We sell and service spraying equipment for farms, and want an eight-rotor crop-spraying drone for ground that is too wet or steep for a tractor.
We supply and fit the propellers, then sell the machine under our own name.

1. Volume: 100 machines a year.
2. Payload: 20 kg of water-based spray liquid.
3. Dry mass, with battery packs but without propellers: 30 kg at most.
4. Opposite rotor axes stand 2,200 mm apart. Our 762 mm propellers need an 8 mm centre stub and four M4 threads on a 30 mm circle. Each can pull upward with 130 N.
5. Power comes from two of our packs, each 22.2 V, 22 Ah, 200 x 90 x 65 mm and 2.55 kg. The system runs at 44.4 V and must carry at least 5 kW continuously. Packs are changed in the field without tools.
6. Spraying: a 5 m swath with the outlets 1.5 m over the crop, and at least 3 litres a minute. The pressure side must stand 7 bar, and the outlets must not drip when shut off. One charge must empty a full tank.
7. A full machine must stand on a 15 degree slope and take a firm, level landing at 2 g.
8. For transport, one person folds it without tools, propellers off, to fit within 1.2 m in every direction.
9. It works in its own spray mist, dust and drizzle.
10. A stalled pump must not disturb the flight control.
11. Cost aim: 5,500 US dollars a machine without packs and propellers, and 40,000 dollars for all tooling.
12. The maker is a light-engineering firm with machining, sheet-metal and assembly shops. It can call on the usual suppliers of castings, extrusions, composites, mouldings, printed parts, rubber, electronics and finishing.

The designer's answer:

**What the numbers ask for**

1. **Lift.** At the limits, 30 kg dry plus 20 kg of liquid is 50 kg, or 61 N a rotor in hover. The greatest thrust, 8 x 130 N = 1,040 N, is 2.1 times the weight. Every arm is sized for 130 N at 1,100 mm from the centre.

2. **Energy.** The packs hold 2 x 22.2 V x 22 Ah = 977 Wh, and I use 80 %, or 780 Wh. Hover at 50 kg takes about 6.2 kW (ideal power 8 x 61 N x 7.4 m/s = 3.6 kW, at 58 % overall). That gives 7.5 minutes, which the spray system must beat.

**Arms that thrust holds shut**

3. **Fold downward.** Each hinge lies 42 mm under the tube axis. Thrust then presses the two flanges together on a land 17 to 29 mm above the axis. The couple is 130 N x 700 mm / 65 mm = 1.4 kN. With an upward fold, a latch would carry that force. Here a sprung thumb latch holds only the arm's own weight.

4. **Hinge at 400 mm.** The folded machine is about 985 mm across and 1.0 m high, but the arm ends reach 198 mm below the skids, so folding needs a stand. To clear the floor, the hinge would have to move out to about 600 mm, and the folded width would grow to 1.35 m. Longer legs would add mass and raise the machine on slopes.

5. **Aluminium instead of carbon.** The cost aim decides this. The centre plates are 1.9 mm 7075-T6, at 5.3 kg/m2 against about 4.7 for 3 mm carbon laminate. That costs roughly 0.2 kg over two plates. The arms are 34.925 mm 6061-T6 tube.
   - The outer tube has a 0.9 mm wall. At the joint's mouth it sees 130 N x 650 mm / 798 mm3 = 106 MPa, against a yield of about 276 MPa.
   - The stub has a 1.6 mm wall, because the root clamp squeezes it where it bends most: 130 N x 845 mm / 1,335 mm3 = 82 MPa.

6. **Roots between two plates.** The plates stand 46 mm apart, and each stub lies in split clamps at 160 and 250 mm. Less the arm's own weight, the root moment is about 100 N m. Over 46 mm it puts 2.2 kN of shear into each plate. Two 4 mm dowels an arm carry it there, so the screws needn't.

**Rotors without gears**

7. **Direct drive.** Bought 8318 stators and magnet rings are rated at 2.5 N m, with a 4.5 N m peak. Hover at 50 kg needs about 2.1 N m at an estimated 2,900 rpm. Full thrust takes nearly all of the peak. A reducer would add parts and wear to eight drives.

8. **Bearings.** Two 6901 bearings sit in a turned carrier, with their centres 25 mm apart. A circlip passes the thrust to the lower one, whose outer ring pushes against a shoulder. A wave washer preloads the pair.

9. **Motor mount.** A 2.66 mm 7075 plate spans two tube clamps. Its bending stress, beside the screws and air slots, is about 65 N x 34 mm / 58 mm3 = 38 MPa.

**Liquid: store it low, spray it wide**

10. **Tank.** It hangs under the frame, and its floor falls 30.7 degrees to a rear sump. The filler stands behind the frame, within reach. The price is a liquid centre 79 mm behind the rotors' centre. That is 15.5 N m, which the rearmost rotors correct with about 3 N more each.

11. **Six outlets.** Size 015 tips give 0.59 l/min at 3 bar, so six pass 3.5 l/min, within the pump's 4. Eight would need 4.7. The rear arms go without, since they stand at the same width as the front ones. The swath is 2,032 mm + 2 x 1,500 mm x tan 55° = 6.3 m.

**Legs for soft ground**

12. **Two bent hoops on long skids.** The skids are 628 mm apart. At 2 g the rear legs carry more, 284 N each. At the clamp that gives 284 N x 213 mm / 414 mm3 = 146 MPa in 19.05 mm tube with a 2 mm wall. A 0.9 mm wall would see 272 MPa, with no margin left. The rails carry less and keep 0.9 mm.

13. **Moulded tees.** Fourteen tees join the tubes. Welding would soften the T6 tube and need jigs. Two identical halves make each tee, so one mould serves 2,800 pieces a year.

**Power and heat in the body**

14. **Speed controllers behind vents.** At the motors they would hang in the spray and load the arm ends. In the body they lie between the plates, and three phase leads run through each arm and the joint's 31 mm bore. The controllers get less air there.

15. **Supply.** Two packs in series feed 25 mm2 leads through a slow 300 A fuse. The motors' rated current is 8 x 26 A = 208 A, or 9.2 kW. Peaks reach 376 A for seconds. The pump's current-limited driver has its own 5 A fuse. Flight electronics have a separate 3 A feed and two converters, either of which carries the load.

16. **Pack change.** The packs lie below an open window, with their front ends under the hood. Undo two straps and two plugs, slide a pack aft and lift it out, for which the window must still be lengthened. Pulling either plug cuts all power.

**How it is made at 100 a year**

- Routed: centre plates, motor plates and phenolic laminate panels, with inside corners to suit the cutter.
- Milled: clamps, joint halves, latches and nozzle bases.
- Turned: carriers, bells, shafts, nozzle stems, posts and masts.
- Sawn or bent: arm and landing tubes, tank straps.
- Vacuum-formed ASA: canopy and battery bay. Their walls have draft, 3.5 degrees on the bay's sides and 10 on the canopy's spine. Injection moulds this large would use up the tooling budget.
- Rotomoulded HDPE: the tank.
- Bought: motor sets, bearings, speed controllers, flight controller, pump, spray nozzles, fittings and connectors.

**How it goes together**

1. Build the motors, then the stubs and outer arms.
2. Build the landing gear, closing each pair of tees before the next tube.
3. Fit the power board and flight controller to the bottom plate, and the speed controllers to the top plate.
4. Lay in the stubs with their caps finger-tight. Close the top plate, drive its dowels, then torque the root bolts from below.
5. Fit the legs, tank and outer arms. Pull the leads through, run the hoses under the arms, and leak-test with water.
6. Fit the bay, canopy and receiver bridge, and the packs last.

For service, with the canopy and battery bay off, a speed controller comes out through a window in the top plate; on one side, the regulator board comes off first, and at the rear the battery leads are moved aside. The canopy lifts only after the receiver bridge is unscrewed.

**Check against the brief**

- Volume: the processes suit 100 sets a year; the shop's hours for each machine are still to be added up.
- Payload: about 20 litres up to the roof, with nothing to spare; work out the inside volume before the mould is ordered, then fill and measure.
- Dry mass: the budget is 23.3 kg, but adding up the pieces suggests 26.8 kg. Both are under 30; to be weighed.
- Rotor spacing and propeller seat: met, 2,200 mm, 8 mm stub, four M4 on 30 mm. Propeller tips pass 80 mm apart.
- 130 N thrust: tubes and motor plate hold by calculation; joints and roots to be proof-loaded. The motors will hardly reach it on sagging packs: 2,900 rpm x √(130 / 61) = 4,230 rpm takes 42 V at 100 KV, before losses. The thrust left at the packs' lowest voltage must be worked out before release, and a faster winding chosen if control needs more.
- 5 kW: motors are rated for 9.2 kW; controller cooling and the fuse at peaks to be tested.
- Pack change without tools: all by hand, but not yet workable as drawn. A pack passes the window's front edge with only 1 mm to spare, less than formed plastic varies, and has under 4 mm behind it for its own 10 mm leads. The window must open further forward; then to be tried.
- Swath 6.3 m and flow 3.5 l/min: calculated, to be tested in the rotor wash.
- 7 bar: fittings are rated at 10 bar; the hosed system is to be tested.
- Drip: each nozzle has a diaphragm stop; to be tested.
- One tank a charge: 20 / 3.5 = 5.7 minutes against 7.5; to be flown.
- Slope: met; tail downhill, the worst way, it tips at arctan((314 - 32) / 620) = 24 degrees against 15, even with all the mass at arm height.
- 2 g landing: legs 146 MPa; tees, clamps, tank straps and arm latches to be drop-tested.
- Folding: missed for one person. Size met, 985 mm across and 1.0 m high against 1.2 m, latches worked by thumb, but a stand is needed, and 26.8 kg at arm's length is too much for one person to lift onto it. Before release, the machine must get a stand that raises it until the skids are more than 198 mm off the floor, and that leaves room for the four nozzles which fold in under them; its steadiness, size and price, and whether one person can work it, are still open.
- Mist, dust and drizzle: the power and regulator boards get an acrylic protective coating once they are soldered, with contacts and terminals masked, and the bay is sealed and drained; to be tested. The hinge screws are blackened steel, so they are oiled when fitted and after every week of spraying. Oil can't reach the motors' spring-steel circlips and wave washers, so these must become stainless, and the 6901 bearings must be ordered with seals.
- Stalled pump: separate feeds; to be tested.
- Cost: not costed, so both aims, 5,500 dollars a machine and 40,000 for tooling, stay open until every piece and tool is priced. Aluminium for carbon, formed covers and a single tee mould serve it.

Two more trade-offs remain. The main leads run under the compasses, in close pairs, so each machine gets a current calibration, tied down and with everyone clear, once its propellers are on. Motors stop by radio disarm, as there is no stop button. Every filling and pack change brings hands inside the ring of rotors, and the need for a surer stop is missed so far: before release the pilot must get a second remote stop, which works without the flight controller and stays set until the pilot lifts it. How to keep a fault in it from stopping the motors in flight has to be worked out.

I have yet to put the stand, the second motor stop, the boards' coating, the longer battery window, the stainless circlips and wave washers, and the sealed bearings into the model below.

design.py (build123d, millimetres) builds the pieces and their assembly, and ends with product, the parts list, where each made piece names the folder of its shop programs. Its other words: bodies: what moves as one, the first standing still; joins: how the copies of a body hold; joints: a tree, each at 0 in the pose drawn; stops: copies that meet at the end of a range; springs: their two ends; cables: drawn only; order: each copy with the way it comes from, and how far; show: about six seconds of the product at work; carries: the load of its use; yearly: how many are made in a year; spec: the ratings, loads, sizes and flows of such a product; drives: what moves each axis; tools: tool points with their payload; balances: it walks, flies, swims or balances; tolerances: datums, sizes and fits that matter, by piece. Part 1 of 4:

FILE: design.py
"""Eight-rotor crop sprayer, 20 kg class, as it stands before its propellers are fitted."""
import functools
import math

from build123d import *


# ---- Layout. Heights are measured from the arms' axes, unless they are called "over the floor".
ARMS = 8
ARM_ANGLES = [22.5 + 45 * k for k in range(ARMS)]
BAY_ANGLES = [45 * k for k in range(ARMS)]  # the spaces between the arms
SPRAY_ARMS = [0, 3, 4, 5, 6, 7]  # the two rear arms have no nozzle
AXIS_Z = 620  # over the floor
MOTOR_R = 1100
FOLD_R = 400
CLEAR = {3: 3.4, 4: 4.5}  # clearance holes
CORE = {3: 2.5, 4: 3.3}  # tap drills
PITCH = {3: 0.5, 4: 0.7, 5: 0.8, 6: 1}
INSERT_L = 8.5  # M3 threads in bought plastic cases
DRILL_POINT, TAP_ROOM = 140, 2.5  # blind holes are drilled so much deeper than their threads
G18_D, G18_PITCH, G18_CORE = 9.73, 0.907, 8.8  # G1/8 pipe thread
G14_D, G14_PITCH, G14_CORE = 13.16, 1.337, 11.8  # G1/4 pipe thread
M12_D = 12  # the pump's connector, M12 x 1
DOWEL_D, DOWEL_L = 4, 10  # ISO 8734
DOWEL_SEAT, DOWEL_HOLE, DOWEL_CORE, DOWEL_DEPTH = DOWEL_D - 0.02, DOWEL_D + 0.02, DOWEL_D - 0.2, 9  # pressed into a clamp, sliding in plate and tube

# ---- Centre frame
SHEET = 3  # laminate panels and small plates
PLATE_T = 1.9
MOTOR_PLATE_T = 2.66
GAP = 46  # between the plates
PLATE_Z, MOTOR_Z, NOZZLE_Z = GAP / 2 + PLATE_T, GAP / 2 + MOTOR_PLATE_T, -GAP / 2 - SHEET
PLATE_FLATS, PLATE_CORNERS = 250, 256
ACCESS_D = 160  # hole in the top plate
HATCH_RIM = (172, 157, 5)  # it keeps water out of that hole and leads off its edge: outside, inside, height
LOW_WINDOW = (76, 148, 16, 37)  # air inlet under each arm: from, to, half widths
HAND_WINDOW = (136, 180, 28, 28)  # over each bay: leads are plugged and the speed controller comes out through it
LEVEL_LEAD, PUMP_SOCKET_AT, DRAIN_AT = (-58, 228), (-135, -178), (0, 168)  # holes in the bottom plate
POST_R, POST_D, POST_THREAD, POST_CHAMFER = 118, 7.938, 9, 0.4
ROOT_CLAMP_R, ROOT_CLAMP_W, ROOT_CLAMP_T, ROOT_BOLT_Y = 250, 72, 10, 27
INNER_CLAMP_R = 160
CLAMP_W, CLAMP_T, CLAMP_BOLT_Y = 52, 8, 21.5
CLAMP_CHAMFER = 0.5
CLAMP_SPLIT = 0.4  # left between two halves, so that the bolts squeeze the tube
CAP_THREADS = (11.5, 9.5)  # in the upper half of a root or inner clamp: from its split, from its back
ROOT_DOWEL_Y = 16  # beside the tube, which is not drilled where it bends most
PANEL_R, PANEL_L = 245.5, 123
TAB_X, TAB_W, TAB_PLAY, TAB_LEAD_IN = 35, 14, 0.2, 0.8
VENTS, VENT_PITCH, VENT_W, VENT_H = 10, 11, 6.5, 32
ROUTER_R = 1.7  # reliefs and inside corners, a little over the cutter's radius

# ---- Arms
TUBE_D, TUBE_WALL = 34.925, 0.9
STUB_WALL = 1.6  # it bears the root clamps' squeeze on top of 100 N m at full thrust
STUB_FROM = 150
TUBE_TO = 1171
LEAD_HOLE_D, LEAD_HOLE_X = 12, -32  # from the motor's axis
JOINT_L, SOCKET_D, SOCKET_BORE, SOCKET_CHAMFER, WIRE_BORE = 50, 39, 35, 0.5, 31
FLANGE_T, FLANGE_W, FLANGE_TOP, FLANGE_R = 6, 44, 29, 3
HINGE_Z, HINGE_D, KNUCKLE_R, KNUCKLE_W, KNUCKLE_PLAY = -42, 6.1, 6, 22, 0.1
RELIEF, LAND_Z = 0.3, 17  # the flanges butt only on a land at the top, far from the hinge
HEEL = 6.5  # the middle knuckle's heel meets the inner flange at 90 degrees
GUSSET_T, GUSSET_Z = 9, -41  # the flange is thicker between socket and knuckle
WIRE_CHAMFER = 1  # where the leads bend over the flange
FOLD = 90
RIB_W, RIB_Z, RIB_GAP, RIB_FILLET = 16, -30, 14, 6.5
PINCH_X, PINCH_Z = 38, -24.5
SLIT_W, SAW_D, SAW_X, SAW_Z = 1.5, 40, 30, -36
PAD_W, PAD_Z, LOCK_X = 16, 21.5, 37
LUG_L, LATCH_W, LATCH_PLAY = 15, 8, 0.2
LATCH_X, LATCH_Z, LATCH_HUB, LATCH_PIN, LATCH_HOLE, LATCH_SWING = 11, 25.5, 3.2, 3, 3.1, 18  # the latch's parts
LATCH_SEAT = LATCH_PIN - 0.02  # the pin is pressed in
HOOK_PLAY, HOOK_LEAN = 0.25, 8  # the hook swings clear of the flange, and the arm's weight draws it shut
SPRING_X, SPRING_SEAT_D, SPRING_SEAT = 21.5, 5.6, 1.5
SPRING_D, SPRING_WIRE, SPRING_COILS, SPRING_FREE = 5, 0.6, 7, 14.5  # 6.7 N fitted, 4.4 N at the tab
THUMB_Z = 29.5  # underside of the latch's thumb tab
SPRING_L = THUMB_Z - PAD_Z + 2 * SPRING_SEAT
MOUNT_L, MOUNT_W, MOUNT_CLAMP_X = 114, 66, 48
MOUNT_WINDOW = (38, 32, 6)  # it lightens the lower plate where the nozzle's base covers it
STUB_TIE_R, TIE_STATIONS = 317, [490, 724, 930]

# ---- Motor, 8318 class. Heights from its foot.
BELL_D, BELL_FROM, MOTOR_H, BELL_TOP = 94, 5, 46, 6
BELL_BOSS_D, BELL_BOSS_FROM = 22, 37  # under the top; its seat on the shaft carries the propeller's tilting moment
RING_D, RING_ID, RING_FROM, RING_TO, POLES = 91.5, 84, 9, 35, 42  # magnet ring
SPOKES, SPOKE_W, FAN_FROM, FAN_TO, FAN_ROUND, FAN_DEPTH = 6, 3, 20, 43.5, 5, 4.5  # under the bell's top
PROP_R = 15  # propeller seat: four M4
STATOR_D, STATOR_BORE, STACK, STATOR_Z, SLOTS = 83, 46, 18, 13, 36
FOOT_D, FOOT_T, HUB_D, CARRIER_H = 84, 3, 49, 36
MOTOR_SCREW_R, MOTOR_THREAD, VENT_D, DUCT_D, DUCT_DEPTH = 17.5, 9, LEAD_HOLE_D, 7.5, 21
DUCT_SPREAD, AIR_SLOT = 15, 6  # cooling air comes up through slots in the motor plate, one under each pair of ducts
BEARING_ID, BEARING_OD, BEARING_W, BEARING_SPLIT = 12, 24, 6, 15.8  # 6901
LOWER_BEARING_Z, UPPER_BEARING_Z, BETWEEN_D = 5, 30, 22
WAVE_OD, WAVE_ID, WAVE_T, WAVE_H = 23.6, 19.5, 0.3, 1.2  # it preloads the bearings
WAVE_Z = UPPER_BEARING_Z - WAVE_H
WAIST_D = 11.8  # the shaft is relieved between its journals
SHAFT_FROM, SHAFT_SEAT_D, SHAFT_PRESS, HEAD_D, HEAD_T = 2, 15, 0.06, 17, 1.5
STUB_D, STUB_H, STUB_THREAD = 8, 10, 8
SHAFT_BORE, SHAFT_BORE_L = 8, 37
GROOVE_D, GROOVE_W = 11.5, 1.1  # for a DIN 471 circlip

# ---- Nozzle. Heights from the underside of the lower plate.
BASE_L, BASE_W, BASE_T, BASE_SCREW = 42, 58, 3, (16, 24)
BOSS_FROM, BOSS_TO, BOSS_W, BOSS_H, INLET_Z = -31, 10, 18, 24, -10
WATER_D, PORT_THREAD, PORT_DEPTH, OUTLET_THREAD, OUTLET_DEPTH = 4, 8, 11, 13.5, 17
SEAL_ID, SEAL_CORD, SEAL_DEPTH = 10, 1.5, 1.15  # the stem's O-ring, squeezed 23 %
SEAL_OD = SEAL_ID + 2 * SEAL_CORD
STEM_L, STEM_D, STEM_NECK_D, STEM_NECK_L = 50, 18, 16, 22
STEM_THREAD, STEM_BORE_L = 12, 40
STEM_FLATS, STEM_FLATS_L = 16, 8  # for a spanner
NIPPLE_D, NIPPLE_L = 14, 14
TIP_D, TIP_FLANGE_D, TIP_FLANGE, TIP_L = 9, 15, 3, 20  # the round tip is turned to its aim before the cap is shut
VALVE_Z, NOZZLE_BODY_L = -16, 38

# ---- Landing gear
LEG_D = 19.05
LEG_WALL, SKID_WALL, RAIL_WALL = 2, 1.2, 0.9
SKID_X, SKID_L, SLEEVE_D, SLEEVE_BORE = 314, 690, 32, 18.5
SKID_Z = SLEEVE_D / 2 - AXIS_Z
HOOP_Y, HOOP_BEND, LEG_LEAN = 205, 76, 10.5
LEG_CLAMP_X, LEG_CLAMP_W, LEG_CLAMP_H, LEG_BOLT_Y = 97, 36, 25, 13.5
HOOP_Z = -PLATE_Z - LEG_CLAMP_H / 2
RAIL_Z, LOW_RAIL_Z = -135, -468  # two rails a side; the crossbar joins the lower ones
BUTT = 10  # a branch tube ends this far from the axis of the tube that it meets
TEE_D, TEE_RUN, TEE_BRANCH, TEE_SPLIT = 25, 40, 44, 0.6
TEE_BOSS, TEE_BOSS_D, TEE_BOSS_H, TEE_HOLES, DRAFT = 15.5, 8.5, 8.3, (3.8, 2.9), 1
TEE_WEB, TEE_WEB_H = 18, 4  # it ties the screw bosses to both sockets
SLEEVE_L, SLEEVE_OFF = 96, TEE_RUN / 2 + 1  # foam covers each skid on both sides of its tees
SLEEVE_Y, MIDDLE_SLEEVE_L = HOOP_Y + SLEEVE_OFF + SLEEVE_L / 2, 2 * (HOOP_Y - SLEEVE_OFF)
SADDLE_X, SADDLE_L, SADDLE_BOLT_X = -8, 72, 30
PUMP_AT, PUMP_YAW = (-24, 28), -25
PUMP_FEET, PUMP_FOOT_H, PUMP_H, PUMP_PLATE_T = (30, 36), 11.5, 33, 4.76
PUMP_PLATE_Z = LOW_RAIL_Z + LEG_CLAMP_H / 2

# ---- Canopy and battery bay
CANOPY_WALL = 1.6
SKIRT_Z, SKIRT_DRAFT, CANOPY_FLATS, CANOPY_CORNERS, CANOPY_ROUND = 21, 6, 261, 272, 70
DECK_Z = PLATE_Z + GAP + CANOPY_WALL
CANOPY_POST_X = 225  # a third post stands behind the spine
SPINE_FOOT, SPINE_DRAFT, SPINE_SLOPE, SPINE_Z = 141, 10, 10, 145  # its roof passes over the centre at SPINE_Z
SPINE_NOSE, SPINE_KNEE, SPINE_TOP, SPINE_TAIL = -208, -105, 196, 219
HOOD_ROWS = [(-252, 66, 62), (-240, 92, 80), (-222, 108, 96), (-196, 117, 113), (-165, 121, 129), (-130, 123, 142),
             (-90, 124, 154), (-50, 124, 162), (-10, 124, 166), (20, 124, 167)]  # y, half width, height
RIB_X, RIB_R, RIB_PATH = 38, 14, [(-170, 108), (-90, 143), (15, 157)]
WINDOW_W, WINDOW, WINDOW_R = 228, (-20, 186), 12
NOTCH, NOTCH_Z = (160, 215), 166  # it opens the window through the spine's tail
GPS_X, GPS_Y = 38, 238
GPS_EAR, GPS_EAR_T, GPS_LEAD_X, BRIDGE = 30, 4, 58, (150, 18)  # both receivers are screwed to one bridge, which gives them their heading
MAST_D, MAST_L = 9.525, 117  # the masts stand on the top plate and pass through the canopy
BRIDGE_TOP = PLATE_Z + MAST_L + SHEET
BATTERY, BATTERY_X, BATTERY_Y, MAT_T = (90, 200, 65), 45.5, 22, 5
PACK_SLIDE = 59  # so far aft, a pack lifts out through the window
TRAY_POST, TRAY_W, TRAY_L, TRAY_HOLE_D = 25, 200, 184, 64
TRAY_POSTS = [(x, BATTERY_Y + y) for x in (-78, 78) for y in (-83, 83)]
BAY_BOSS_D, BAY_BOSS_H, BAY_BOSS_DRAFT = 14, 4, 35  # the bay's closed floor rises at the posts, and the tray lies on these bosses
BAY_WALL, BAY_FLOOR = 1.2, PLATE_Z + TRAY_POST - BAY_BOSS_H
BAY_FRONT, BAY_REAR, BAY_HALF, BAY_ROUNDS = -84, 183.5, 111.5, (38, 20)  # its rim lies under the roof, beyond the window's edges
BAY_DRAFTS, BAY_SUNK = (14, 3.5, 3.5), 7  # front, rear, sides
BAY_FLARE = 2  # it widens forward as the spine does, so that the seal between them is squeezed evenly
BAY_SEAL_T, BAY_SEAL_SUNK = 5, 4  # between bay and canopy, at the sides and behind
SEAL_IN_BAY, SEAL_IN_CANOPY = 1, 1.3  # together a third of its width
BAY_SEAL_FROM, BAY_SEAL_TO, BAY_SEAL_BACK = -40, 200, 7.5  # along the rim: its ends, its rear edge, and its width there
DRAIN_HOLE_D, DRAIN_D = 10, 9
TRAY_Z = PLATE_Z + TRAY_POST + BAY_WALL
BATTERY_Z = TRAY_Z + SHEET + MAT_T
STRAP_YS, STRAP_W, STRAP_T, STRAP_SLOT = (-10, 54), 20, 1.5, (5, 26)
STRAP_X = BATTERY_X + BATTERY[0] / 2 + STRAP_T / 2

# ---- Tank under the frame: 20 litres up to its roof
TANK_WALL, TANK_ROUND, TANK_HOLLOW = 2.5, 9, 3
TANK_RIB_Y, TANK_RIB_R, TANK_RIB = 10, 40, 4  # a shallow rib across floor and roof
TANK_TOP, TANK_BOTTOM, TANK_FRONT, TANK_REAR, TANK_HALF = -31.5, -250, -165, 207, 211
TANK_ROOF_TO, TANK_SHOULDER = 179, -120  # the rear wall leans forward under the hoop
TANK_SLOPE, TANK_CHINE, TANK_CHINE_RISE = 30.7, 346, 1.57  # the floor falls to the rear, and its sides rise in two chines
SPOUT_HALF, SPOUT_TOP, SPOUT_TO, SPOUT_H, SPOUT_FALL = 48, -49, 352, 40, 30  # it brings the filler out behind the frame
FILLER_Y, FILLER_D, FILLER_H = 305, 70, 24
FILLER_PITCH, FILLER_BORE, FILLER_SPIGOT_D, FILLER_FLANGE_D, FILLER_FLANGE, FILLER_RELIEF_D, FILLER_RELIEF = 3, 56, 62, 74, 3, 65, 5
TANK_PORT_X, TANK_PORT_Y, PORT_BOSS_D, PORT_SPIGOT_D, PORT_BOSS_H = 40, 182, 28, 18, 8
TANK_VENT_AT = (-170, 130)  # the air leaves here once the spout is under the liquid
SLING_W, SLING_T, SLING_BEND, SLING_HOLE_D = 20, 3.42, 4.5, 4  # two straps carry it
SLING_FRONT_W, SLING_TAPER = 30, (-190, -130)  # they are wider at the front bolt, where they bend most
SLING_Z = -PLATE_Z - LEG_CLAMP_H
SLING_KNEE = -198

# ---- Electronics
ESC_R, ESC, ESC_SCREW, ESC_FOOT = 205, (35, 84, 20), 32, 2.5
ESC_SOCKET_YS, ESC_SOCKET_DROP = (15, 21, 27), 11
BOARD_T, POWER_FLATS, STACK_SCREW = 1.6, 62, 24
BOARD_HOLE, PIN_HOLE, TERMINAL_HOLE, XT30_HOLE = 3.2, 2.7, 1.6, 1.8
STACK_SPACERS = (10, 15)
POWER_Z = -GAP / 2 + STACK_SPACERS[0]
POWER_TOP = POWER_Z + BOARD_T
DECK_PLATE, DECK_PLATE_Z = 58, POWER_TOP + STACK_SPACERS[1]
TERMINAL_AT, TERMINAL, TERMINAL_ROWS, TERMINAL_PITCH, TERMINAL_THREAD = (41, -14), (13, 13, 14), 5, 2.54, 10
LUG_W, LUG_T, LUG_REACH, MAIN_D = 14, 2, 28, 10  # the main leads are 25 mm2
FEEDS = [(-20, 40), (-20, -40)]  # fused sockets on the power board: for the regulator, for the pump's driver
SOCKET_R, PLUG_R, XT60_PITCH, XT30_PITCH = 52, 69, 7.2, 5
REGULATOR, REGULATOR_X, REGULATOR_SCREW = (58, 90), -190, (24, 40)
REGULATOR_IN, REGULATOR_OUT = (24, -22), (24, 22)
REGULATOR_Z = PLATE_Z + STACK_SPACERS[0]
DRIVER_AT, DRIVER = (-48, -116), (50, 36, 16)
PACK_SOCKET_X, PACK_SOCKET_Y, PACK_SOCKET_SCREW, PACK_POLE = 70, 168, 21, 7  # in the open bay, behind the packs
PACK_BASE, PACK_SOCKET, PACK_SOCKET_H, PACK_INSERTED = (50, 26, 17.8), (36, 16), 33, 12
PACK_PLUG_HEAD, PACK_PLUG_H, PACK_HOLE_PLAY = (36, 24, 20), 38, 0.6
GASKET, GASKET_BED = (50, 26, 5), 0.3  # it is bedded on the bay's floor, and the socket's base squeezes it by a third
FUSE, FUSE_Y, FUSE_SCREW = (84, 22, 26), 220, 22
CONTROLLER, SIGNAL_Z = (40, 54, 15), 6
SPLITTER_Y, SIDE_TEE_X, STUB_TEE_R = -234, 228, 275
HOSE_D, SUCTION_D = 6, 10
HOSE_Z = -(TUBE_D + HOSE_D) / 2 - 0.1

UP = (Align.CENTER, Align.CENTER, Align.MIN)
DOWN = (Align.CENTER, Align.CENTER, Align.MAX)


def tan(degrees):
    return math.tan(math.radians(degrees))


def cos(degrees):
    return math.cos(math.radians(degrees))


def sin(degrees):
    return math.sin(math.radians(degrees))


def polar(angles, r, across=(0,)):
    """Points at radius r on each angle, set off sideways by each of across."""
    return [(r * cos(a) - t * sin(a), r * sin(a) + t * cos(a)) for a in angles for t in across]


def corners(x, y):
    return [(-x, -y), (x, -y), (x, y), (-x, y)]


def octagon(flats, cut, r):
    """An octagon with its corners cut back square to the arms."""
    with BuildSketch() as outline:
        RegularPolygon(flats, 8, major_radius=False, rotation=22.5)
        RegularPolygon(cut, 8, major_radius=False, mode=Mode.INTERSECT)
        fillet(outline.vertices(), r)
    return outline.sketch


def turned(profile):
    """A solid of revolution about z through the (radius, height) points."""
    with BuildPart() as solid:
        with BuildSketch(Plane.XZ):
            Polygon(*profile, align=None)
        revolve(axis=Axis.Z)
    return solid.part


def drilled(d, depth):
    """The room that a twist drill leaves, from z = 0 down, with its point."""
    return turned([(0, 0), (0, -depth - d / 2 / tan(DRILL_POINT / 2)), (d / 2, -depth), (d / 2, 0)])


def tapped(d, core, thread, depth):
    """A blind tapped hole from z = 0 down."""
    return turned([(0, 0), (0, -depth - core / 2 / tan(DRILL_POINT / 2)), (core / 2, -depth), (core / 2, -thread), (d / 2, -thread), (d / 2, 0)])


def routed(outline, holes, windows=None, thick=SHEET):
    """A routed plate: its outline, its holes by diameter, and what else is cut out."""
    with BuildPart() as plate:
        with BuildSketch():
            add(outline)
            for d, points in holes.items():
                with Locations(*points):
                    Circle(d / 2, mode=Mode.SUBTRACT)
            if windows:
                add(windows, mode=Mode.SUBTRACT)
        extrude(amount=thick)
    return plate.part


# ================================================================ centre frame

ROOT_BOLTS = polar(ARM_ANGLES, ROOT_CLAMP_R, (-ROOT_BOLT_Y, ROOT_BOLT_Y))
INNER_BOLTS = polar(ARM_ANGLES, INNER_CLAMP_R, (-CLAMP_BOLT_Y, CLAMP_BOLT_Y))
POSTS = polar(BAY_ANGLES, POST_R)
CANOPY_POSTS = [(-CANOPY_POST_X, 0), (CANOPY_POST_X, 0), (0, GPS_Y)]
ESC_SCREWS = polar(BAY_ANGLES, ESC_R, (-ESC_SCREW, ESC_SCREW))
LEG_CLAMPS = corners(LEG_CLAMP_X, HOOP_Y)
LEG_BOLTS, STRAP_BOLTS = (corners(LEG_CLAMP_X, HOOP_Y + s * LEG_BOLT_Y) for s in (-1, 1))
TOP_DOWELS, BOTTOM_DOWELS = (polar(ARM_ANGLES, INNER_CLAMP_R) + polar(ARM_ANGLES, ROOT_CLAMP_R, (s * ROOT_DOWEL_Y,)) for s in (1, -1))
MASTS = [(-GPS_X, GPS_Y), (GPS_X, GPS_Y)]
PACK_SOCKETS_AT = [(-PACK_SOCKET_X, PACK_SOCKET_Y), (PACK_SOCKET_X, PACK_SOCKET_Y)]
STACK_SCREWS = corners(STACK_SCREW, STACK_SCREW)
REGULATOR_SCREWS = [(REGULATOR_X + x, y) for x, y in corners(*REGULATOR_SCREW)]
SOCKET_SCREWS = [(x + s * PACK_SOCKET_SCREW, y) for x, y in PACK_SOCKETS_AT for s in (-1, 1)] + [(-FUSE_SCREW, FUSE_Y), (FUSE_SCREW, FUSE_Y)]
SIDE_TEE_SCREWS = [(-SIDE_TEE_X - 9.5, 9.5), (SIDE_TEE_X + 9.5, -9.5)]


def plate_windows(first, start, end, near, far):
    """Eight windows from the first angle on, and the slots for the vent panels' tabs."""
    with BuildSketch() as window:
        Polygon((start, -near), (end, -far), (end, far), (start, near), align=None)
        fillet(window.vertices(), 10)
    with BuildSketch() as windows:
        with PolarLocations(0, ARMS, first):
            add(window.sketch)
        with PolarLocations(PANEL_R, ARMS), Locations((0, -TAB_X), (0, TAB_X)):
            SlotCenterToCenter(TAB_W + TAB_PLAY, SHEET + TAB_PLAY, rotation=90)
    return windows.sketch


def make_bottom_plate():
    holes = {CLEAR[4]: ROOT_BOLTS, CLEAR[3]: INNER_BOLTS + POSTS + LEG_BOLTS + STRAP_BOLTS + STACK_SCREWS + SIDE_TEE_SCREWS + [(0, SPLITTER_Y)],
             DOWEL_HOLE: BOTTOM_DOWELS, LEAD_HOLE_D: [LEVEL_LEAD, DRAIN_AT], M12_D + 0.2: [PUMP_SOCKET_AT]}
    return routed(octagon(PLATE_FLATS, PLATE_CORNERS, 10), holes, plate_windows(ARM_ANGLES[0], *LOW_WINDOW), PLATE_T)


def make_top_plate():
    holes = {CLEAR[4]: ROOT_BOLTS + TRAY_POSTS + MASTS, CLEAR[3]: INNER_BOLTS + POSTS + CANOPY_POSTS + ESC_SCREWS + REGULATOR_SCREWS + SOCKET_SCREWS,
             DOWEL_HOLE: TOP_DOWELS, ACCESS_D: [(0, 0)]}
    return routed(octagon(PLATE_FLATS, PLATE_CORNERS, 10), holes, plate_windows(BAY_ANGLES[0], *HAND_WINDOW), PLATE_T)


def make_vent_panel():
    with BuildSketch() as outline:
        Rectangle(PANEL_L, GAP)
        with GridLocations(2 * TAB_X, 0, 2, 1):
            Rectangle(TAB_W, 2 * PLATE_Z)
            with GridLocations(TAB_W + 2 * ROUTER_R, GAP, 2, 2):
                Circle(ROUTER_R, mode=Mode.SUBTRACT)  # reliefs, so that the shoulders seat
        chamfer([v for v in outline.vertices() if abs(v.Y) > PLATE_Z - 0.01], TAB_LEAD_IN)
    with BuildSketch() as vents:
        with GridLocations(VENT_PITCH, 0, VENTS, 1):
            SlotOverall(VENT_H, VENT_W, rotation=90)
    return routed(outline.sketch, {}, vents.sketch)


def half_clamp(width, height, thick, tube, bolt_y, hole, bolt_xs=(0,)):
    """The upper half of a clamp round a tube that lies along x."""
    with BuildPart() as clamp:
        with BuildSketch(Plane.YZ) as side:
            with Locations((0, CLAMP_SPLIT / 2)):
                Rectangle(width, (height - CLAMP_SPLIT) / 2, align=(Align.CENTER, Align.MIN))
            chamfer(side.vertices().group_by(Axis.Y)[-1], CLAMP_CHAMFER)
            Circle(tube / 2, mode=Mode.SUBTRACT)
        extrude(amount=thick / 2, both=True)
        with Locations(*[(x, y) for x in bolt_xs for y in (-bolt_y, bolt_y)]):
            Cylinder(hole / 2, height, mode=Mode.SUBTRACT)
    return clamp.part


def arm_clamp(width, thick, bolt_y, size, dowel_y=0, cap=False):
    """Half of an arm's clamp, with a dowel's seat in its back. A cap is tapped from both faces: for the clamp's bolts, and for the top plate's screws."""
    with BuildPart() as clamp:
        add(half_clamp(width, GAP, thick, TUBE_D, bolt_y, CORE[size] if cap else CLEAR[size]))
        with Locations((0, dowel_y, GAP / 2)):
            add(tapped(DOWEL_SEAT, DOWEL_CORE, DOWEL_DEPTH, DOWEL_DEPTH + 1), mode=Mode.SUBTRACT)
        for z, depth, align in zip((CLAMP_SPLIT / 2, GAP / 2), CAP_THREADS, (UP, DOWN)) if cap else ():
            with Locations((0, -bolt_y, z), (0, bolt_y, z)):
                Cylinder(size / 2, depth, align=align, mode=Mode.SUBTRACT)
    return clamp.part


def make_root_clamp():
    return arm_clamp(ROOT_CLAMP_W, ROOT_CLAMP_T, ROOT_BOLT_Y, 4, ROOT_DOWEL_Y)


def make_root_cap():
    return arm_clamp(ROOT_CLAMP_W, ROOT_CLAMP_T, ROOT_BOLT_Y, 4, ROOT_DOWEL_Y, cap=True)


def make_tube_clamp():
    return arm_clamp(CLAMP_W, CLAMP_T, CLAMP_BOLT_Y, 3)


def make_inner_cap():
    return arm_clamp(CLAMP_W, CLAMP_T, CLAMP_BOLT_Y, 3, cap=True)


def make_leg_seat():
    return half_clamp(LEG_CLAMP_W, LEG_CLAMP_H, CLAMP_T, LEG_D, LEG_BOLT_Y, 3)  # M3 right through: for the plate's screws above, the clamp's below


def make_leg_clamp():
    return half_clamp(LEG_CLAMP_W, LEG_CLAMP_H, CLAMP_T, LEG_D, LEG_BOLT_Y, CLEAR[3])


def make_pump_saddle():
    return half_clamp(LEG_CLAMP_W, LEG_CLAMP_H, SADDLE_L, LEG_D, LEG_BOLT_Y, CLEAR[3], (-SADDLE_BOLT_X, SADDLE_BOLT_X))


def pillar(length, d, size):
    """A round pillar with a thread in both ends."""
    with BuildPart() as post:
        Cylinder(d / 2, length, align=UP)
        chamfer(post.edges().filter_by(GeomType.CIRCLE), POST_CHAMFER)
        with Locations(Pos(0, 0, length), Rot(180, 0, 0)):
            add(tapped(size, CORE[size], POST_THREAD, POST_THREAD + TAP_ROOM), mode=Mode.SUBTRACT)
    return post.part


def make_post():
    return pillar(GAP, POST_D, 3)


def make_mast():
    return pillar(MAST_L, MAST_D, 4)


def make_hatch_rim():
    return ring(*HATCH_RIM)


# ================================================================ arms

STUB_L = FOLD_R - FLANGE_T - STUB_FROM
TUBE_L = TUBE_TO - FOLD_R - FLANGE_T
LOCK_HOLE = (LOCK_X - FLANGE_T, CLEAR[4], 1)  # from the tube's end in the joint, diameter, top (1) or underside (-1)
STUB_HOLES = [LOCK_HOLE] + [(FOLD_R - FLANGE_T - INNER_CLAMP_R, DOWEL_HOLE, side) for side in (1, -1)]
TUBE_HOLES = [LOCK_HOLE] + [(MOTOR_R + x - FOLD_R - FLANGE_T, d, side) for x, d, side in ((LEAD_HOLE_X, LEAD_HOLE_D, 1), (MOUNT_CLAMP_X, DOWEL_HOLE, -1))]


def arm_tube(length, wall, holes):
    """A tube along x from its end in the joint."""
    with BuildPart() as tube:
        with BuildSketch(Plane.YZ):
            Circle(TUBE_D / 2)
            Circle(TUBE_D / 2 - wall, mode=Mode.SUBTRACT)
        extrude(amount=length)
        for x, d, side in holes:
            with Locations((x, 0, 0)):
                Cylinder(d / 2, TUBE_D, align=UP if side > 0 else DOWN, mode=Mode.SUBTRACT)
    return tube.part


def make_stub_tube():
    return arm_tube(STUB_L, STUB_WALL, STUB_HOLES)


def make_arm_tube():
    return arm_tube(TUBE_L, TUBE_WALL, TUBE_HOLES)


def socket_outline(lugs=False):
    """Across the arm: the round socket with its flat pad above and its clamp rib below; near the flange, the latch's lugs."""
    touch = math.degrees(math.atan2(PAD_Z, PAD_W / 2) - math.acos(SOCKET_D / 2 / math.hypot(PAD_W / 2, PAD_Z)))
    y, z = SOCKET_D / 2 * cos(touch), SOCKET_D / 2 * sin(touch)
    with BuildSketch() as outline:
        Circle(SOCKET_D / 2)
        Polygon((y, z), (PAD_W / 2, PAD_Z), (-PAD_W / 2, PAD_Z), (-y, z), (0, 0), align=None)
        Rectangle(RIB_W, -RIB_Z, align=(Align.CENTER, Align.MAX))
        fillet([v for v in outline.vertices() if RIB_Z + 1 < v.Y < -10], RIB_FILLET)
        if lugs:
            Rectangle(PAD_W, FLANGE_TOP, align=(Align.CENTER, Align.MIN))
            fillet([v for v in outline.vertices() if abs(v.Y - PAD_Z) < 0.01], RIB_FILLET)
    return outline.sketch


def flange_outline(bottom):
    with BuildSketch() as outline:
        with Locations((0, bottom)):
            Rectangle(FLANGE_W, FLANGE_TOP - bottom, align=(Align.CENTER, Align.MIN))
        fillet(outline.vertices().group_by(Axis.Y)[-1], FLANGE_R)
    return outline.sketch


def gusset_outline():
    """From the flange's lower corners up to the socket's sides."""
    touch = math.degrees(math.atan2(GUSSET_Z, FLANGE_W / 2) + math.acos(SOCKET_D / 2 / math.hypot(FLANGE_W / 2, GUSSET_Z)))
    y, z = SOCKET_D / 2 * cos(touch), SOCKET_D / 2 * sin(touch)
    with BuildSketch() as outline:
        Polygon((-FLANGE_W / 2, GUSSET_Z), (FLANGE_W / 2, GUSSET_Z), (y, z), (-y, z), align=None)
    return outline.sketch


def rib_gap():
    with BuildSketch() as gap:
        with Locations((GUSSET_T + RIB_GAP / 2, RIB_Z - 1)):
            SlotOverall(RIB_GAP + 6, RIB_GAP, rotation=90)
    return gap.sketch


def latch_slot():
    with BuildSketch() as slot:
        with Locations((FLANGE_T, 0)):
            RectangleRounded(LUG_L, LATCH_W + LATCH_PLAY, ROUTER_R, align=(Align.MIN, Align.CENTER))
    return slot.sketch


def joint_half(outer):
    """Half of a folding joint: its flange lies on x = 0, its socket points to +x."""
    with BuildPart() as half:
        extrude(Plane.YZ * flange_outline(HINGE_Z + HEEL), amount=FLANGE_T, dir=(1, 0, 0))
        extrude(Plane.YZ * socket_outline(), amount=JOINT_L, dir=(1, 0, 0))
        extrude(Plane.YZ * gusset_outline(), amount=GUSSET_T, dir=(1, 0, 0))
        if outer:
            extrude(Plane.YZ * socket_outline(lugs=True), amount=LUG_L, dir=(1, 0, 0))
        # knuckles: the outer half has the middle one, with a square heel
        with BuildSketch(Plane.XZ) as knuckle:
            with Locations((0, HINGE_Z)):
                Circle(KNUCKLE_R)
                Rectangle(FLANGE_T, HEEL, align=Align.MIN)
                if outer:
                    Rectangle(HEEL, KNUCKLE_R, align=Align.MAX)
                    Rectangle(HEEL - KNUCKLE_R, KNUCKLE_R, align=(Align.MAX, Align.MIN))
                    with Locations((KNUCKLE_R - HEEL, 0)):
                        Circle(KNUCKLE_R)
        extrude(amount=KNUCKLE_W / 2 - KNUCKLE_PLAY if outer else FLANGE_W / 2, both=True)
        with Locations(*[(0, y, HINGE_Z + HEEL) for y in ((KNUCKLE_PLAY - KNUCKLE_W, KNUCKLE_W - KNUCKLE_PLAY) if outer else (0,))]):
            Box(4 * KNUCKLE_R, KNUCKLE_W, 4 * KNUCKLE_R, align=DOWN, mode=Mode.SUBTRACT)
        with Locations((0, 0, LAND_Z)):
            Box(2 * RELIEF, FLANGE_W, LAND_Z - HINGE_Z - KNUCKLE_R, align=DOWN, mode=Mode.SUBTRACT)
        # socket for the 35 mm tube, and the way for the leads
        mouth, wires = SOCKET_BORE / 2, WIRE_BORE / 2
        bore = turned([(0, 0), (wires + WIRE_CHAMFER, 0), (wires, WIRE_CHAMFER), (wires, FLANGE_T), (mouth, FLANGE_T), (mouth, JOINT_L - SOCKET_CHAMFER),
                       (mouth + SOCKET_CHAMFER, JOINT_L), (0, JOINT_L)])
        add(Rot(0, 90, 0) * bore, mode=Mode.SUBTRACT)
        # the clamp lug stands free of the flange, and is slit
        extrude(Plane.XZ * rib_gap(), amount=RIB_W, both=True, mode=Mode.SUBTRACT)
        with BuildSketch(Plane.XZ):
            with Locations((SAW_X + SAW_D / 2, SAW_Z)):
                SlotCenterToCenter(SAW_D, SAW_D)
        extrude(amount=SLIT_W / 2, both=True, mode=Mode.SUBTRACT)
        with Locations(Location((PINCH_X, 0, PINCH_Z), (-90, 0, 0))):
            Cylinder(CLEAR[4] / 2, RIB_W, align=UP, mode=Mode.SUBTRACT)
            Cylinder(4 / 2, RIB_W, align=DOWN, mode=Mode.SUBTRACT)  # M4
        with Locations((LOCK_X, 0, 0)):
            Cylinder(4 / 2, PAD_Z, align=UP, mode=Mode.SUBTRACT)  # M4: this screw's tip pins the tube
        with Locations(Location((0, 0, HINGE_Z), (90, 0, 0))):
            Cylinder(HINGE_D / 2, FLANGE_W, mode=Mode.SUBTRACT)
        if outer:
            extrude(Plane.XY.offset(PAD_Z) * latch_slot(), amount=FLANGE_TOP, mode=Mode.SUBTRACT)
            with Locations(Location((LATCH_X, 0, LATCH_Z), (90, 0, 0))):
                Cylinder(LATCH_SEAT / 2, 2 * PAD_W, mode=Mode.SUBTRACT)
            with Locations((SPRING_X, 0, PAD_Z - SPRING_SEAT)):
                Cylinder(SPRING_SEAT_D / 2, SPRING_SEAT, align=UP, mode=Mode.SUBTRACT)
    return half.part


def make_inner_joint():
    return joint_half(outer=False)


def make_outer_joint():
    return joint_half(outer=True)


def latch_outline():
    """A ramp and a hook over the inner flange, the hub, a heel that ends the swing, and the thumb tab."""
    hook, heel_x = lambda z: (z - FLANGE_TOP) * tan(HOOK_LEAN) - FLANGE_T - HOOK_PLAY, 5
    heel_z = LATCH_Z + (PAD_Z - LATCH_Z + heel_x * sin(LATCH_SWING)) / cos(LATCH_SWING)
    roof, neck = FLANGE_TOP + ROUTER_R + 0.1, LATCH_X - LATCH_HUB
    relief = hook(roof) + 2 * ROUTER_R + 0.1
    hollow = [(hook(roof), roof), (relief, roof), (neck, FLANGE_TOP), (LATCH_X + heel_x + 0.5, THUMB_Z), (19, 34.5)]
    with BuildSketch() as outline:
        Polygon((hook(LATCH_Z) - 1.5, LATCH_Z), (hook(LATCH_Z), LATCH_Z), hollow[0], hollow[1], (relief, FLANGE_TOP), hollow[2], (neck, LATCH_Z), (LATCH_X, LATCH_Z - LATCH_HUB),
                (LATCH_X + heel_x, heel_z), hollow[3], (26, THUMB_Z), (30, 37), (27, 39), hollow[4], (-10, 34.5), (-13, 32), align=None)
        fillet([v for v in outline.vertices() if any(math.dist((v.X, v.Y), p) < 0.01 for p in hollow)], ROUTER_R)
        with Locations((LATCH_X, LATCH_Z)):
            Circle(LATCH_HUB)
    return outline.sketch


def make_latch():
    with BuildPart() as latch:
        extrude(Plane.XZ * latch_outline(), amount=LATCH_W / 2, both=True)
        with Locations(Location((LATCH_X, 0, LATCH_Z), (90, 0, 0))):
            Cylinder(LATCH_HOLE / 2, LATCH_W, mode=Mode.SUBTRACT)
        with Locations((SPRING_X, 0, THUMB_Z)):
            Cylinder(SPRING_SEAT_D / 2, 2 * SPRING_SEAT, mode=Mode.SUBTRACT)
    return latch.part


def make_latch_spring():
    with BuildPart() as spring:
        Cylinder(SPRING_D / 2, SPRING_L, align=UP)
        Cylinder(SPRING_D / 2 - SPRING_WIRE, SPRING_L, align=UP, mode=Mode.SUBTRACT)
    return spring.part


MOUNT_BOLTS = corners(MOUNT_CLAMP_X, CLAMP_BOLT_Y)
DIAGONALS = (45, 135, 225, 315)
MOTOR_SCREWS = polar(DIAGONALS, MOTOR_SCREW_R)


def make_motor_plate():
    holes = {CLEAR[3]: MOUNT_BOLTS, CLEAR[4]: MOTOR_SCREWS, LEAD_HOLE_D + 2: [(x, 0) for x in (LEAD_HOLE_X, 0, -LEAD_HOLE_X)]}
    with BuildSketch() as slots:
        with PolarLocations(MOTOR_SCREW_R * cos(DUCT_SPREAD), 4):
            SlotCenterToCenter(2 * MOTOR_SCREW_R * sin(DUCT_SPREAD), AIR_SLOT, rotation=90)
    return routed(RectangleRounded(MOUNT_L, MOUNT_W, 1.5), holes, slots.sketch, MOTOR_PLATE_T)


def make_lower_plate():
    holes = {CLEAR[3]: MOUNT_BOLTS + corners(*BASE_SCREW), DOWEL_HOLE: [(MOUNT_CLAMP_X, 0)]}
    return routed(RectangleRounded(MOUNT_L, MOUNT_W, 1.5), holes, RectangleRounded(*MOUNT_WINDOW))


# ================================================================ motor

LEAD_IN = 0.4
CARRIER_VENTS = polar(BAY_ANGLES, -LEAD_HOLE_X)
CARRIER_DUCTS = polar([a + side for a in BAY_ANGLES[::2] for side in (-DUCT_SPREAD, DUCT_SPREAD)], MOTOR_SCREW_R)
PROP_HOLES = polar(DIAGONALS, PROP_R)
SEAT_R, STATOR_SEAT_R = BEARING_OD / 2 + 0.01, STATOR_BORE / 2 - 0.02  # H7 for a 6901 bearing: the lower is bonded, the upper slides; the stator is bonded on
LOWER_SHOULDER = LOWER_BEARING_Z + BEARING_W
CARRIER_OUTSIDE = [(STATOR_SEAT_R - 1, CARRIER_H), (STATOR_SEAT_R, CARRIER_H - 1), (STATOR_SEAT_R, STATOR_Z), (HUB_D / 2, STATOR_Z), (HUB_D / 2, FOOT_T),
                   (FOOT_D / 2, FOOT_T), (FOOT_D / 2, 0)]
UPPER_SEAT = [(SEAT_R + LEAD_IN, CARRIER_H), (SEAT_R, CARRIER_H - LEAD_IN), (SEAT_R, WAVE_Z), (BETWEEN_D / 2, WAVE_Z)]
LOWER_SEAT = [(SEAT_R + LEAD_IN, 0), (SEAT_R, LEAD_IN), (SEAT_R, LOWER_SHOULDER), (BETWEEN_D / 2, LOWER_SHOULDER)]


def make_carrier():
    with BuildPart() as carrier:
        add(turned(CARRIER_OUTSIDE + LOWER_SEAT + UPPER_SEAT[::-1]))
        with Locations(*CARRIER_VENTS):
            Cylinder(VENT_D / 2, FOOT_T, align=UP, mode=Mode.SUBTRACT)
        with Locations(*CARRIER_DUCTS):
            Cylinder(DUCT_D / 2, CARRIER_H, align=UP, mode=Mode.SUBTRACT)
        with Locations(*[(x, y, CARRIER_H) for x, y in MOTOR_SCREWS]):
            add(drilled(DUCT_D, DUCT_DEPTH), mode=Mode.SUBTRACT)
        with Locations(*[Location((x, y, 0), (180, 0, 0)) for x, y in MOTOR_SCREWS]):
            add(tapped(4, CORE[4], MOTOR_THREAD, MOTOR_THREAD + TAP_ROOM), mode=Mode.SUBTRACT)
    return carrier.part


def fan_pockets():
    with BuildSketch() as pockets:
        Circle(FAN_TO)
        Circle(FAN_FROM, mode=Mode.SUBTRACT)
        with PolarLocations(BELL_D / 4, SPOKES):
            Rectangle(BELL_D / 2, SPOKE_W, mode=Mode.SUBTRACT)
        fillet(pockets.vertices(), FAN_ROUND)
    return pockets.sketch


RING_SEAT_R, BELL_ROOF = RING_D / 2 + 0.03, MOTOR_H - BELL_TOP  # the magnet ring is bonded in
BELL_OUTSIDE = [(BELL_D / 2 - 1, MOTOR_H), (BELL_D / 2, MOTOR_H - 1), (BELL_D / 2, BELL_FROM)]
BELL_INSIDE = [(RING_SEAT_R + 0.3, BELL_FROM), (RING_SEAT_R, BELL_FROM + 0.3), (RING_SEAT_R, RING_TO), (RING_SEAT_R - 1, RING_TO), (RING_SEAT_R - 1, BELL_ROOF),
               (BELL_BOSS_D / 2, BELL_ROOF), (BELL_BOSS_D / 2, BELL_BOSS_FROM), (SHAFT_SEAT_D / 2, BELL_BOSS_FROM)]
BELL_RECESS = [(HEAD_D / 2 + 0.1, MOTOR_H), (HEAD_D / 2 + 0.1, MOTOR_H - HEAD_T), (SHAFT_SEAT_D / 2 + 0.3, MOTOR_H - HEAD_T), (SHAFT_SEAT_D / 2, MOTOR_H - HEAD_T - 0.3)]


def make_bell():
    with BuildPart() as bell:
        add(turned(BELL_OUTSIDE + BELL_INSIDE + BELL_RECESS[::-1]))
        extrude(Plane.XY.offset(BELL_ROOF) * fan_pockets(), amount=FAN_DEPTH, dir=(0, 0, 1), mode=Mode.SUBTRACT)
        with Locations(*[(x, y, BELL_ROOF) for x, y in PROP_HOLES]):
            Cylinder(4 / 2, BELL_TOP, align=UP, mode=Mode.SUBTRACT)  # M4 for the propeller
    return bell.part


JOURNAL_R, SHAFT_SEAT_R = BEARING_ID / 2 + 0.003, (SHAFT_SEAT_D + SHAFT_PRESS) / 2  # k5 in a 6901 bearing; a press fit in the bell
GROOVE_TOP, SHAFT_TOP = LOWER_BEARING_Z, MOTOR_H + STUB_H
SHAFT_END = [(JOURNAL_R - 0.5, SHAFT_FROM), (JOURNAL_R, SHAFT_FROM + 0.5)]
SHAFT_GROOVE = [(JOURNAL_R, GROOVE_TOP - GROOVE_W), (GROOVE_D / 2, GROOVE_TOP - GROOVE_W), (GROOVE_D / 2, GROOVE_TOP), (JOURNAL_R, GROOVE_TOP)]
SHAFT_WAIST = [(JOURNAL_R, LOWER_SHOULDER + 0.5), (WAIST_D / 2, LOWER_SHOULDER + 1.5), (WAIST_D / 2, UPPER_BEARING_Z - 1.5), (JOURNAL_R, UPPER_BEARING_Z - 0.5)]
SHAFT_SEATS = [(JOURNAL_R, CARRIER_H), (SHAFT_SEAT_R - 0.3, CARRIER_H), (SHAFT_SEAT_R, CARRIER_H + 0.6), (SHAFT_SEAT_R, MOTOR_H - HEAD_T), (HEAD_D / 2, MOTOR_H - HEAD_T)]
SHAFT_STUB = [(STUB_D / 2 - 0.5, SHAFT_TOP), (STUB_D / 2, SHAFT_TOP - 0.5), (STUB_D / 2, MOTOR_H), (HEAD_D / 2, MOTOR_H)]


def make_motor_shaft():
    with BuildPart() as shaft:
        add(turned([(0, SHAFT_FROM)] + SHAFT_END + SHAFT_GROOVE + SHAFT_WAIST + SHAFT_SEATS + SHAFT_STUB[::-1] + [(0, SHAFT_TOP)]))
        with Locations((0, 0, SHAFT_TOP)):
            add(tapped(4, CORE[4], STUB_THREAD, STUB_THREAD + TAP_ROOM), mode=Mode.SUBTRACT)
        with Locations(Location((0, 0, SHAFT_FROM), (180, 0, 0))):
            add(drilled(SHAFT_BORE, SHAFT_BORE_L), mode=Mode.SUBTRACT)
    return shaft.part


def make_stator():
    with BuildPart() as stator:
        Cylinder(STATOR_D / 2, STACK, align=UP)
        Cylinder(STATOR_BORE / 2, STACK, align=UP, mode=Mode.SUBTRACT)
        with BuildSketch(Plane.XY.offset(-4.5)):  # the coils stand out above and below
            Circle(STATOR_D / 2 - 2)
            Circle(STATOR_BORE / 2 + 5, mode=Mode.SUBTRACT)
        extrude(amount=STACK + 9)
        with PolarLocations(STATOR_D / 2, SLOTS, 5):
            Box(2 * 14, 1.4, 3 * STACK, mode=Mode.SUBTRACT)
    return stator.part


def make_magnet_ring():
    with BuildPart() as ring:
        with BuildSketch():
            Circle(RING_D / 2)
            Circle(RING_ID / 2, mode=Mode.SUBTRACT)
            with PolarLocations(RING_ID / 2, POLES):
                Rectangle(4, 1.2, mode=Mode.SUBTRACT)  # between the magnets
        extrude(amount=RING_TO - RING_FROM)
    return ring.part


def ring(outer, inner, height):
    with BuildPart() as part:
        Cylinder(outer / 2, height, align=UP)
        Cylinder(inner / 2, height, align=UP, mode=Mode.SUBTRACT)
    return part.part


def make_bearing_inner():
    return ring(BEARING_SPLIT, BEARING_ID, BEARING_W)


def make_bearing_outer():
    return ring(BEARING_OD, BEARING_SPLIT + 0.1, BEARING_W)


def make_wave_washer():
    """Three waves, at its working height."""
    wave = (WAVE_H - WAVE_T) / 2
    edge = lambda d: Edge.make_spline([(d / 2 * cos(a), d / 2 * sin(a), wave + wave * cos(3 * a)) for a in range(0, 360, 10)], periodic=True)
    with BuildPart() as washer:
        extrude(Face.make_surface_from_curves(edge(WAVE_ID), edge(WAVE_OD)), amount=WAVE_T, dir=(0, 0, 1))
    return washer.part


def lead_sleeve(length):
    """It lines a hole for leads: from the motor's foot into the tube, or through the bottom plate or the canopy."""
    r = LEAD_HOLE_D / 2 + 0.15
    return turned([(r - 1.3, 1.2), (r + 1, 1.2), (r + 1, 0), (r, 0), (r, 1 - length), (r - 0.6, -length), (r - 1.3, -length)])


def make_circlip():
    inner, lug, back = GROOVE_D / 2, 3.3, 1.8
    with BuildPart() as clip:
        with BuildSketch():
            with Locations((0, 0.2 * back)):
                Circle(inner + 0.8 * back)
            with Locations((0, -0.6 * inner)):
                Rectangle(10, inner + lug, align=(Align.CENTER, Align.MAX))
            Circle(inner + lug, mode=Mode.INTERSECT)
            Circle(inner, mode=Mode.SUBTRACT)
            Rectangle(lug, 3 * inner, align=(Align.CENTER, Align.MAX), mode=Mode.SUBTRACT)
            with Locations((-3.3, -6.5), (3.3, -6.5)):
                Circle(0.85, mode=Mode.SUBTRACT)  # for the pliers
        extrude(amount=1)
    return clip.part


# ================================================================ nozzles

def boss_outline():
    with BuildSketch() as outline:
        with Locations((BOSS_FROM, 0)):
            Rectangle(BOSS_TO - BOSS_FROM, BOSS_W, align=(Align.MIN, Align.CENTER))
        fillet(outline.vertices().group_by(Axis.X)[-1], 6)
    return outline.sketch


def base_outline():
    with BuildSketch() as outline:
        RectangleRounded(BASE_L, BASE_W, 4)
        add(boss_outline())
        fillet([v for v in outline.vertices() if abs(v.X + BASE_L / 2) < 0.01 and abs(v.Y) < BOSS_W], 5)
    return outline.sketch


def make_nozzle_base():
    with BuildPart() as base:
        extrude(base_outline(), amount=-BASE_T)
        extrude(boss_outline(), amount=-BOSS_H)
        with Locations(*corners(*BASE_SCREW)):
            Cylinder(CLEAR[3] / 2, BASE_T, align=DOWN, mode=Mode.SUBTRACT)
        with Locations(Location((0, 0, -BOSS_H), (180, 0, 0))):
            add(tapped(G18_D, G18_CORE, OUTLET_THREAD, OUTLET_DEPTH), mode=Mode.SUBTRACT)
            Cylinder(SEAL_OD / 2, SEAL_DEPTH, align=DOWN, mode=Mode.SUBTRACT)
        with Locations(Location((BOSS_FROM, 0, INLET_Z), (0, -90, 0))):
            add(tapped(G18_D, G18_CORE, PORT_THREAD, PORT_DEPTH), mode=Mode.SUBTRACT)
            add(drilled(WATER_D, -BOSS_FROM), mode=Mode.SUBTRACT)
    return base.part


STEM_RELIEF_D, STEM_RELIEF = G18_D - 1.4, 2
STEM_TIP = [(STEM_RELIEF_D / 2, STEM_THREAD), (G18_D / 2, STEM_THREAD - 0.7)]
STEM_OUTSIDE = [(STEM_NECK_D / 2, 0), (STEM_NECK_D / 2, -STEM_NECK_L), (STEM_D / 2, -STEM_NECK_L - 1)]

def make_nozzle_stem():
    relief = [(G18_D / 2, STEM_RELIEF), (STEM_RELIEF_D / 2, STEM_RELIEF), (STEM_RELIEF_D / 2, 0)]
    with BuildPart() as stem:
        add(turned([(WATER_D / 2, STEM_THREAD)] + STEM_TIP + relief + STEM_OUTSIDE + [(STEM_D / 2, -STEM_L), (WATER_D / 2, -STEM_L)]))
        with Locations(Location((0, 0, -STEM_L), (180, 0, 0))):
            add(tapped(G18_D, G18_CORE, PORT_THREAD, STEM_BORE_L), mode=Mode.SUBTRACT)
        with Locations((0, 0, -STEM_L)), GridLocations(STEM_FLATS + 2, 0, 2, 1):
            Box(2, STEM_D, STEM_FLATS_L, align=UP, mode=Mode.SUBTRACT)
    return stem.part


def make_stem_seal():
    with BuildPart() as seal:
        Torus((SEAL_ID + SEAL_CORD) / 2, SEAL_CORD / 2)
    return seal.part


def make_nozzle_body():
    """Bought: the body with its diaphragm drip stop under a winged cap at the side."""
    with BuildPart() as body:
        add(turned([(0, 6), (G18_D / 2, 6), (G18_D / 2, 0), (10.5, 0), (10.5, -6), (9.5, -7), (9.5, -28), (9, -28), (9, -NOZZLE_BODY_L), (0, -NOZZLE_BODY_L)]))
        with Locations(Location((0, 0, VALVE_Z), (0, 90, 0))):
            add(turned([(0, 0), (9, 0), (9, 11), (11, 12), (11, 16), (13.5, 16), (13.5, 30), (10, 34), (8, 44), (0, 45)]))
        with BuildSketch(Plane.XZ):
            Polygon((18, VALVE_Z - 13), (31, VALVE_Z - 19), (44, VALVE_Z - 7), (44, VALVE_Z + 7), (31, VALVE_Z + 19), (18, VALVE_Z + 13), align=None)
        extrude(amount=2, both=True)
        with BuildSketch(Plane.XY.offset(VALVE_Z)):
            Polygon((18, -13), (31, -17), (44, -7), (44, 7), (31, 17), (18, 13), align=None)
        extrude(amount=2, both=True)
        Cylinder(WATER_D / 2, 3 * NOZZLE_BODY_L, mode=Mode.SUBTRACT)
    return body.part


def make_nozzle_cap():
    """Bought: the green quick cap, with a round seat for the tip."""
    bore, seat = TIP_D / 2 + 0.1, TIP_FLANGE_D / 2 + 0.1
    with BuildPart() as cap:
        add(turned([(0, -14), (6, -14), (11, -13), (13, -10), (13, 6), (0, 6)]))
        with BuildSketch(Plane.YZ):
            Polygon((-12, -13), (12, -13), (18, -15), (18, 0), (13, 5), (-13, 5), (-18, 0), (-18, -15), align=None)
        extrude(amount=1.8, both=True)
        add(turned([(0, 6), (9, 6), (9, 0), (seat, 0), (seat, -TIP_FLANGE), (bore, -TIP_FLANGE), (bore, -TIP_L), (0, -TIP_L)]), mode=Mode.SUBTRACT)
    return cap.part


def make_nozzle_tip():
    """Bought: the 110 degree flat fan tip. Its fan lies along x."""
    with BuildPart() as tip:
        add(turned([(0, -TIP_L), (4, -TIP_L), (TIP_D / 2, -15), (TIP_D / 2, -TIP_FLANGE), (TIP_FLANGE_D / 2, -TIP_FLANGE), (TIP_FLANGE_D / 2, 0), (0, 0)]))
        Cylinder(WATER_D / 2, 18, align=DOWN, mode=Mode.SUBTRACT)
        with Locations((0, 0, -17)):
            Box(TIP_D, 1.2, 6, align=DOWN, mode=Mode.SUBTRACT)
    return tip.part


def make_inlet_nipple():
    return turned([(2.25, -6), (G18_D / 2, -6), (G18_D / 2, 0), (NIPPLE_D / 2, 0), (NIPPLE_D / 2, NIPPLE_L), (G18_D / 2, NIPPLE_L), (G18_D / 2, NIPPLE_L - PORT_THREAD),
                   (2.25, NIPPLE_L - PORT_THREAD)])


FITTING_H, COLLAR_H = 16.5, 2.5


def make_inlet_fitting():
    with BuildPart() as body:
        add(turned([(2.25, -6), (G18_D / 2, -6), (G18_D / 2, 0), (5.9, 0), (5.9, FITTING_H), (4, FITTING_H), (4, FITTING_H - 4.5), (3.1, FITTING_H - 4.5), (3.1, 2), (2.25, 2)]))
        with BuildSketch():
            RegularPolygon(13 / 2, 6, major_radius=False)
            Circle(5, mode=Mode.SUBTRACT)
        extrude(amount=5)
    return body.part


def make_collar():
    """The blue release collar of a push-in port, whose mouth lies on z = 0."""
    return turned([(3.1, -4.5), (4, -4.5), (4, 1.1), (5.5, 1.1), (5.5, COLLAR_H), (3.1, COLLAR_H)])


def push_in_port(length):
    """A port of a push-in connector for 6 mm hose, along z from the connector's middle."""
    return turned([(0, 0), (5, 0), (5, length - 13), (6.5, length - 11), (6.5, length), (0, length)])


def push_in_bore(length):
    return turned([(0, -2), (2, -2), (2, length - 12), (3.1, length - 12), (3.1, length - 4.5), (4, length - 4.5), (4, length), (0, length)])


TEE_PORT, TEE_PORT_Z = 20, -6.5
TEE_PORTS = [Rot(90, 0, 0), Rot(-90, 0, 0), Rot(0, 90, 0)]  # the run along y, the branch towards +x
SPLITTER_PORTS = [Location((-7, 0, -22), (180, 0, 0)), Location((7, 0, -22), (180, 0, 0)), Location((0, 0, -13), (0, 90, 0))]
SPLITTER_PORT = 24


def make_hose_tee():
    with BuildPart() as tee:
        with Locations(*TEE_PORTS):
            add(push_in_port(TEE_PORT))
        with Locations((9.5, -9.5)):
            Cylinder(4, -2 * TEE_PORT_Z)  # screw eye
            Cylinder(CLEAR[3] / 2, -2 * TEE_PORT_Z, mode=Mode.SUBTRACT)
        with Locations(*TEE_PORTS):
            add(push_in_bore(TEE_PORT), mode=Mode.SUBTRACT)
    return tee.part


def make_splitter():
    with BuildPart() as splitter:
        Cylinder(7.5, 24, align=DOWN)
        with BuildSketch(Plane.XY.offset(-20)):
            SlotCenterToCenter(14, 11)
        extrude(amount=-12)
        with Locations(*SPLITTER_PORTS):
            add(push_in_port(SPLITTER_PORT))
        with Locations(*SPLITTER_PORTS):
            add(push_in_bore(SPLITTER_PORT), mode=Mode.SUBTRACT)
        with Locations((0, 0, -25)):
            Box(14, 3, 3, mode=Mode.SUBTRACT)
            Cylinder(1.4, 12, align=UP, mode=Mode.SUBTRACT)
        Cylinder(3 / 2, INSERT_L, align=DOWN, mode=Mode.SUBTRACT)  # M3
    return splitter.part


def tie_round(tube, other, w=3.6):
    """A cable tie drawn round a tube along x and what lies under it."""
    def loop(grow):
        big, small, apart = tube / 2 + grow, other / 2 + grow, (tube + other) / 2
        rise = (big - small) / apart
        run = math.sqrt(1 - rise ** 2)
        with BuildSketch() as outline:
            Circle(big)
            with Locations((0, -apart)):
                Circle(small)
            Polygon((big * run, -big * rise), (-big * run, -big * rise), (-small * run, -apart - small * rise), (small * run, -apart - small * rise), align=None)
        return outline.sketch
    with BuildPart() as tie:
        extrude(Plane.YZ * loop(1.1), amount=w / 2, both=True)
        with Locations((0, 0, -tube / 2 - other - 0.6)):
            Box(w + 2, 5, 4, align=DOWN)  # its head
        extrude(Plane.YZ * loop(0), amount=w, both=True, mode=Mode.SUBTRACT)
    return tie.part


def make_arm_plug():
    bore = TUBE_D / 2 - TUBE_WALL
    return turned([(0, 2), (bore - 2, 2), (bore - 2, -12), (bore - 0.8, -12), (bore + 0.45, -10), (bore + 0.45, 0), (18.5, 0), (18.5, 4), (17.5, 5), (0, 5)])


# ================================================================ landing gear

def leg_x(z):
    return SKID_X - (z - SKID_Z) * tan(LEG_LEAN)


HOOP_TURN = 90 - LEG_LEAN
HOOP_TOP = 2 * (leg_x(HOOP_Z) - HOOP_BEND * tan(HOOP_TURN / 2))  # the straights
HOOP_LEG = (HOOP_Z - SKID_Z) / cos(LEG_LEAN) - HOOP_BEND * tan(HOOP_TURN / 2) - BUTT
HOOP_FOOT = (SKID_X - BUTT * sin(LEG_LEAN), SKID_Z - HOOP_Z + BUTT * cos(LEG_LEAN))
RAIL_L, CROSSBAR_L = 2 * (HOOP_Y - BUTT), 2 * (leg_x(LOW_RAIL_Z) - BUTT)
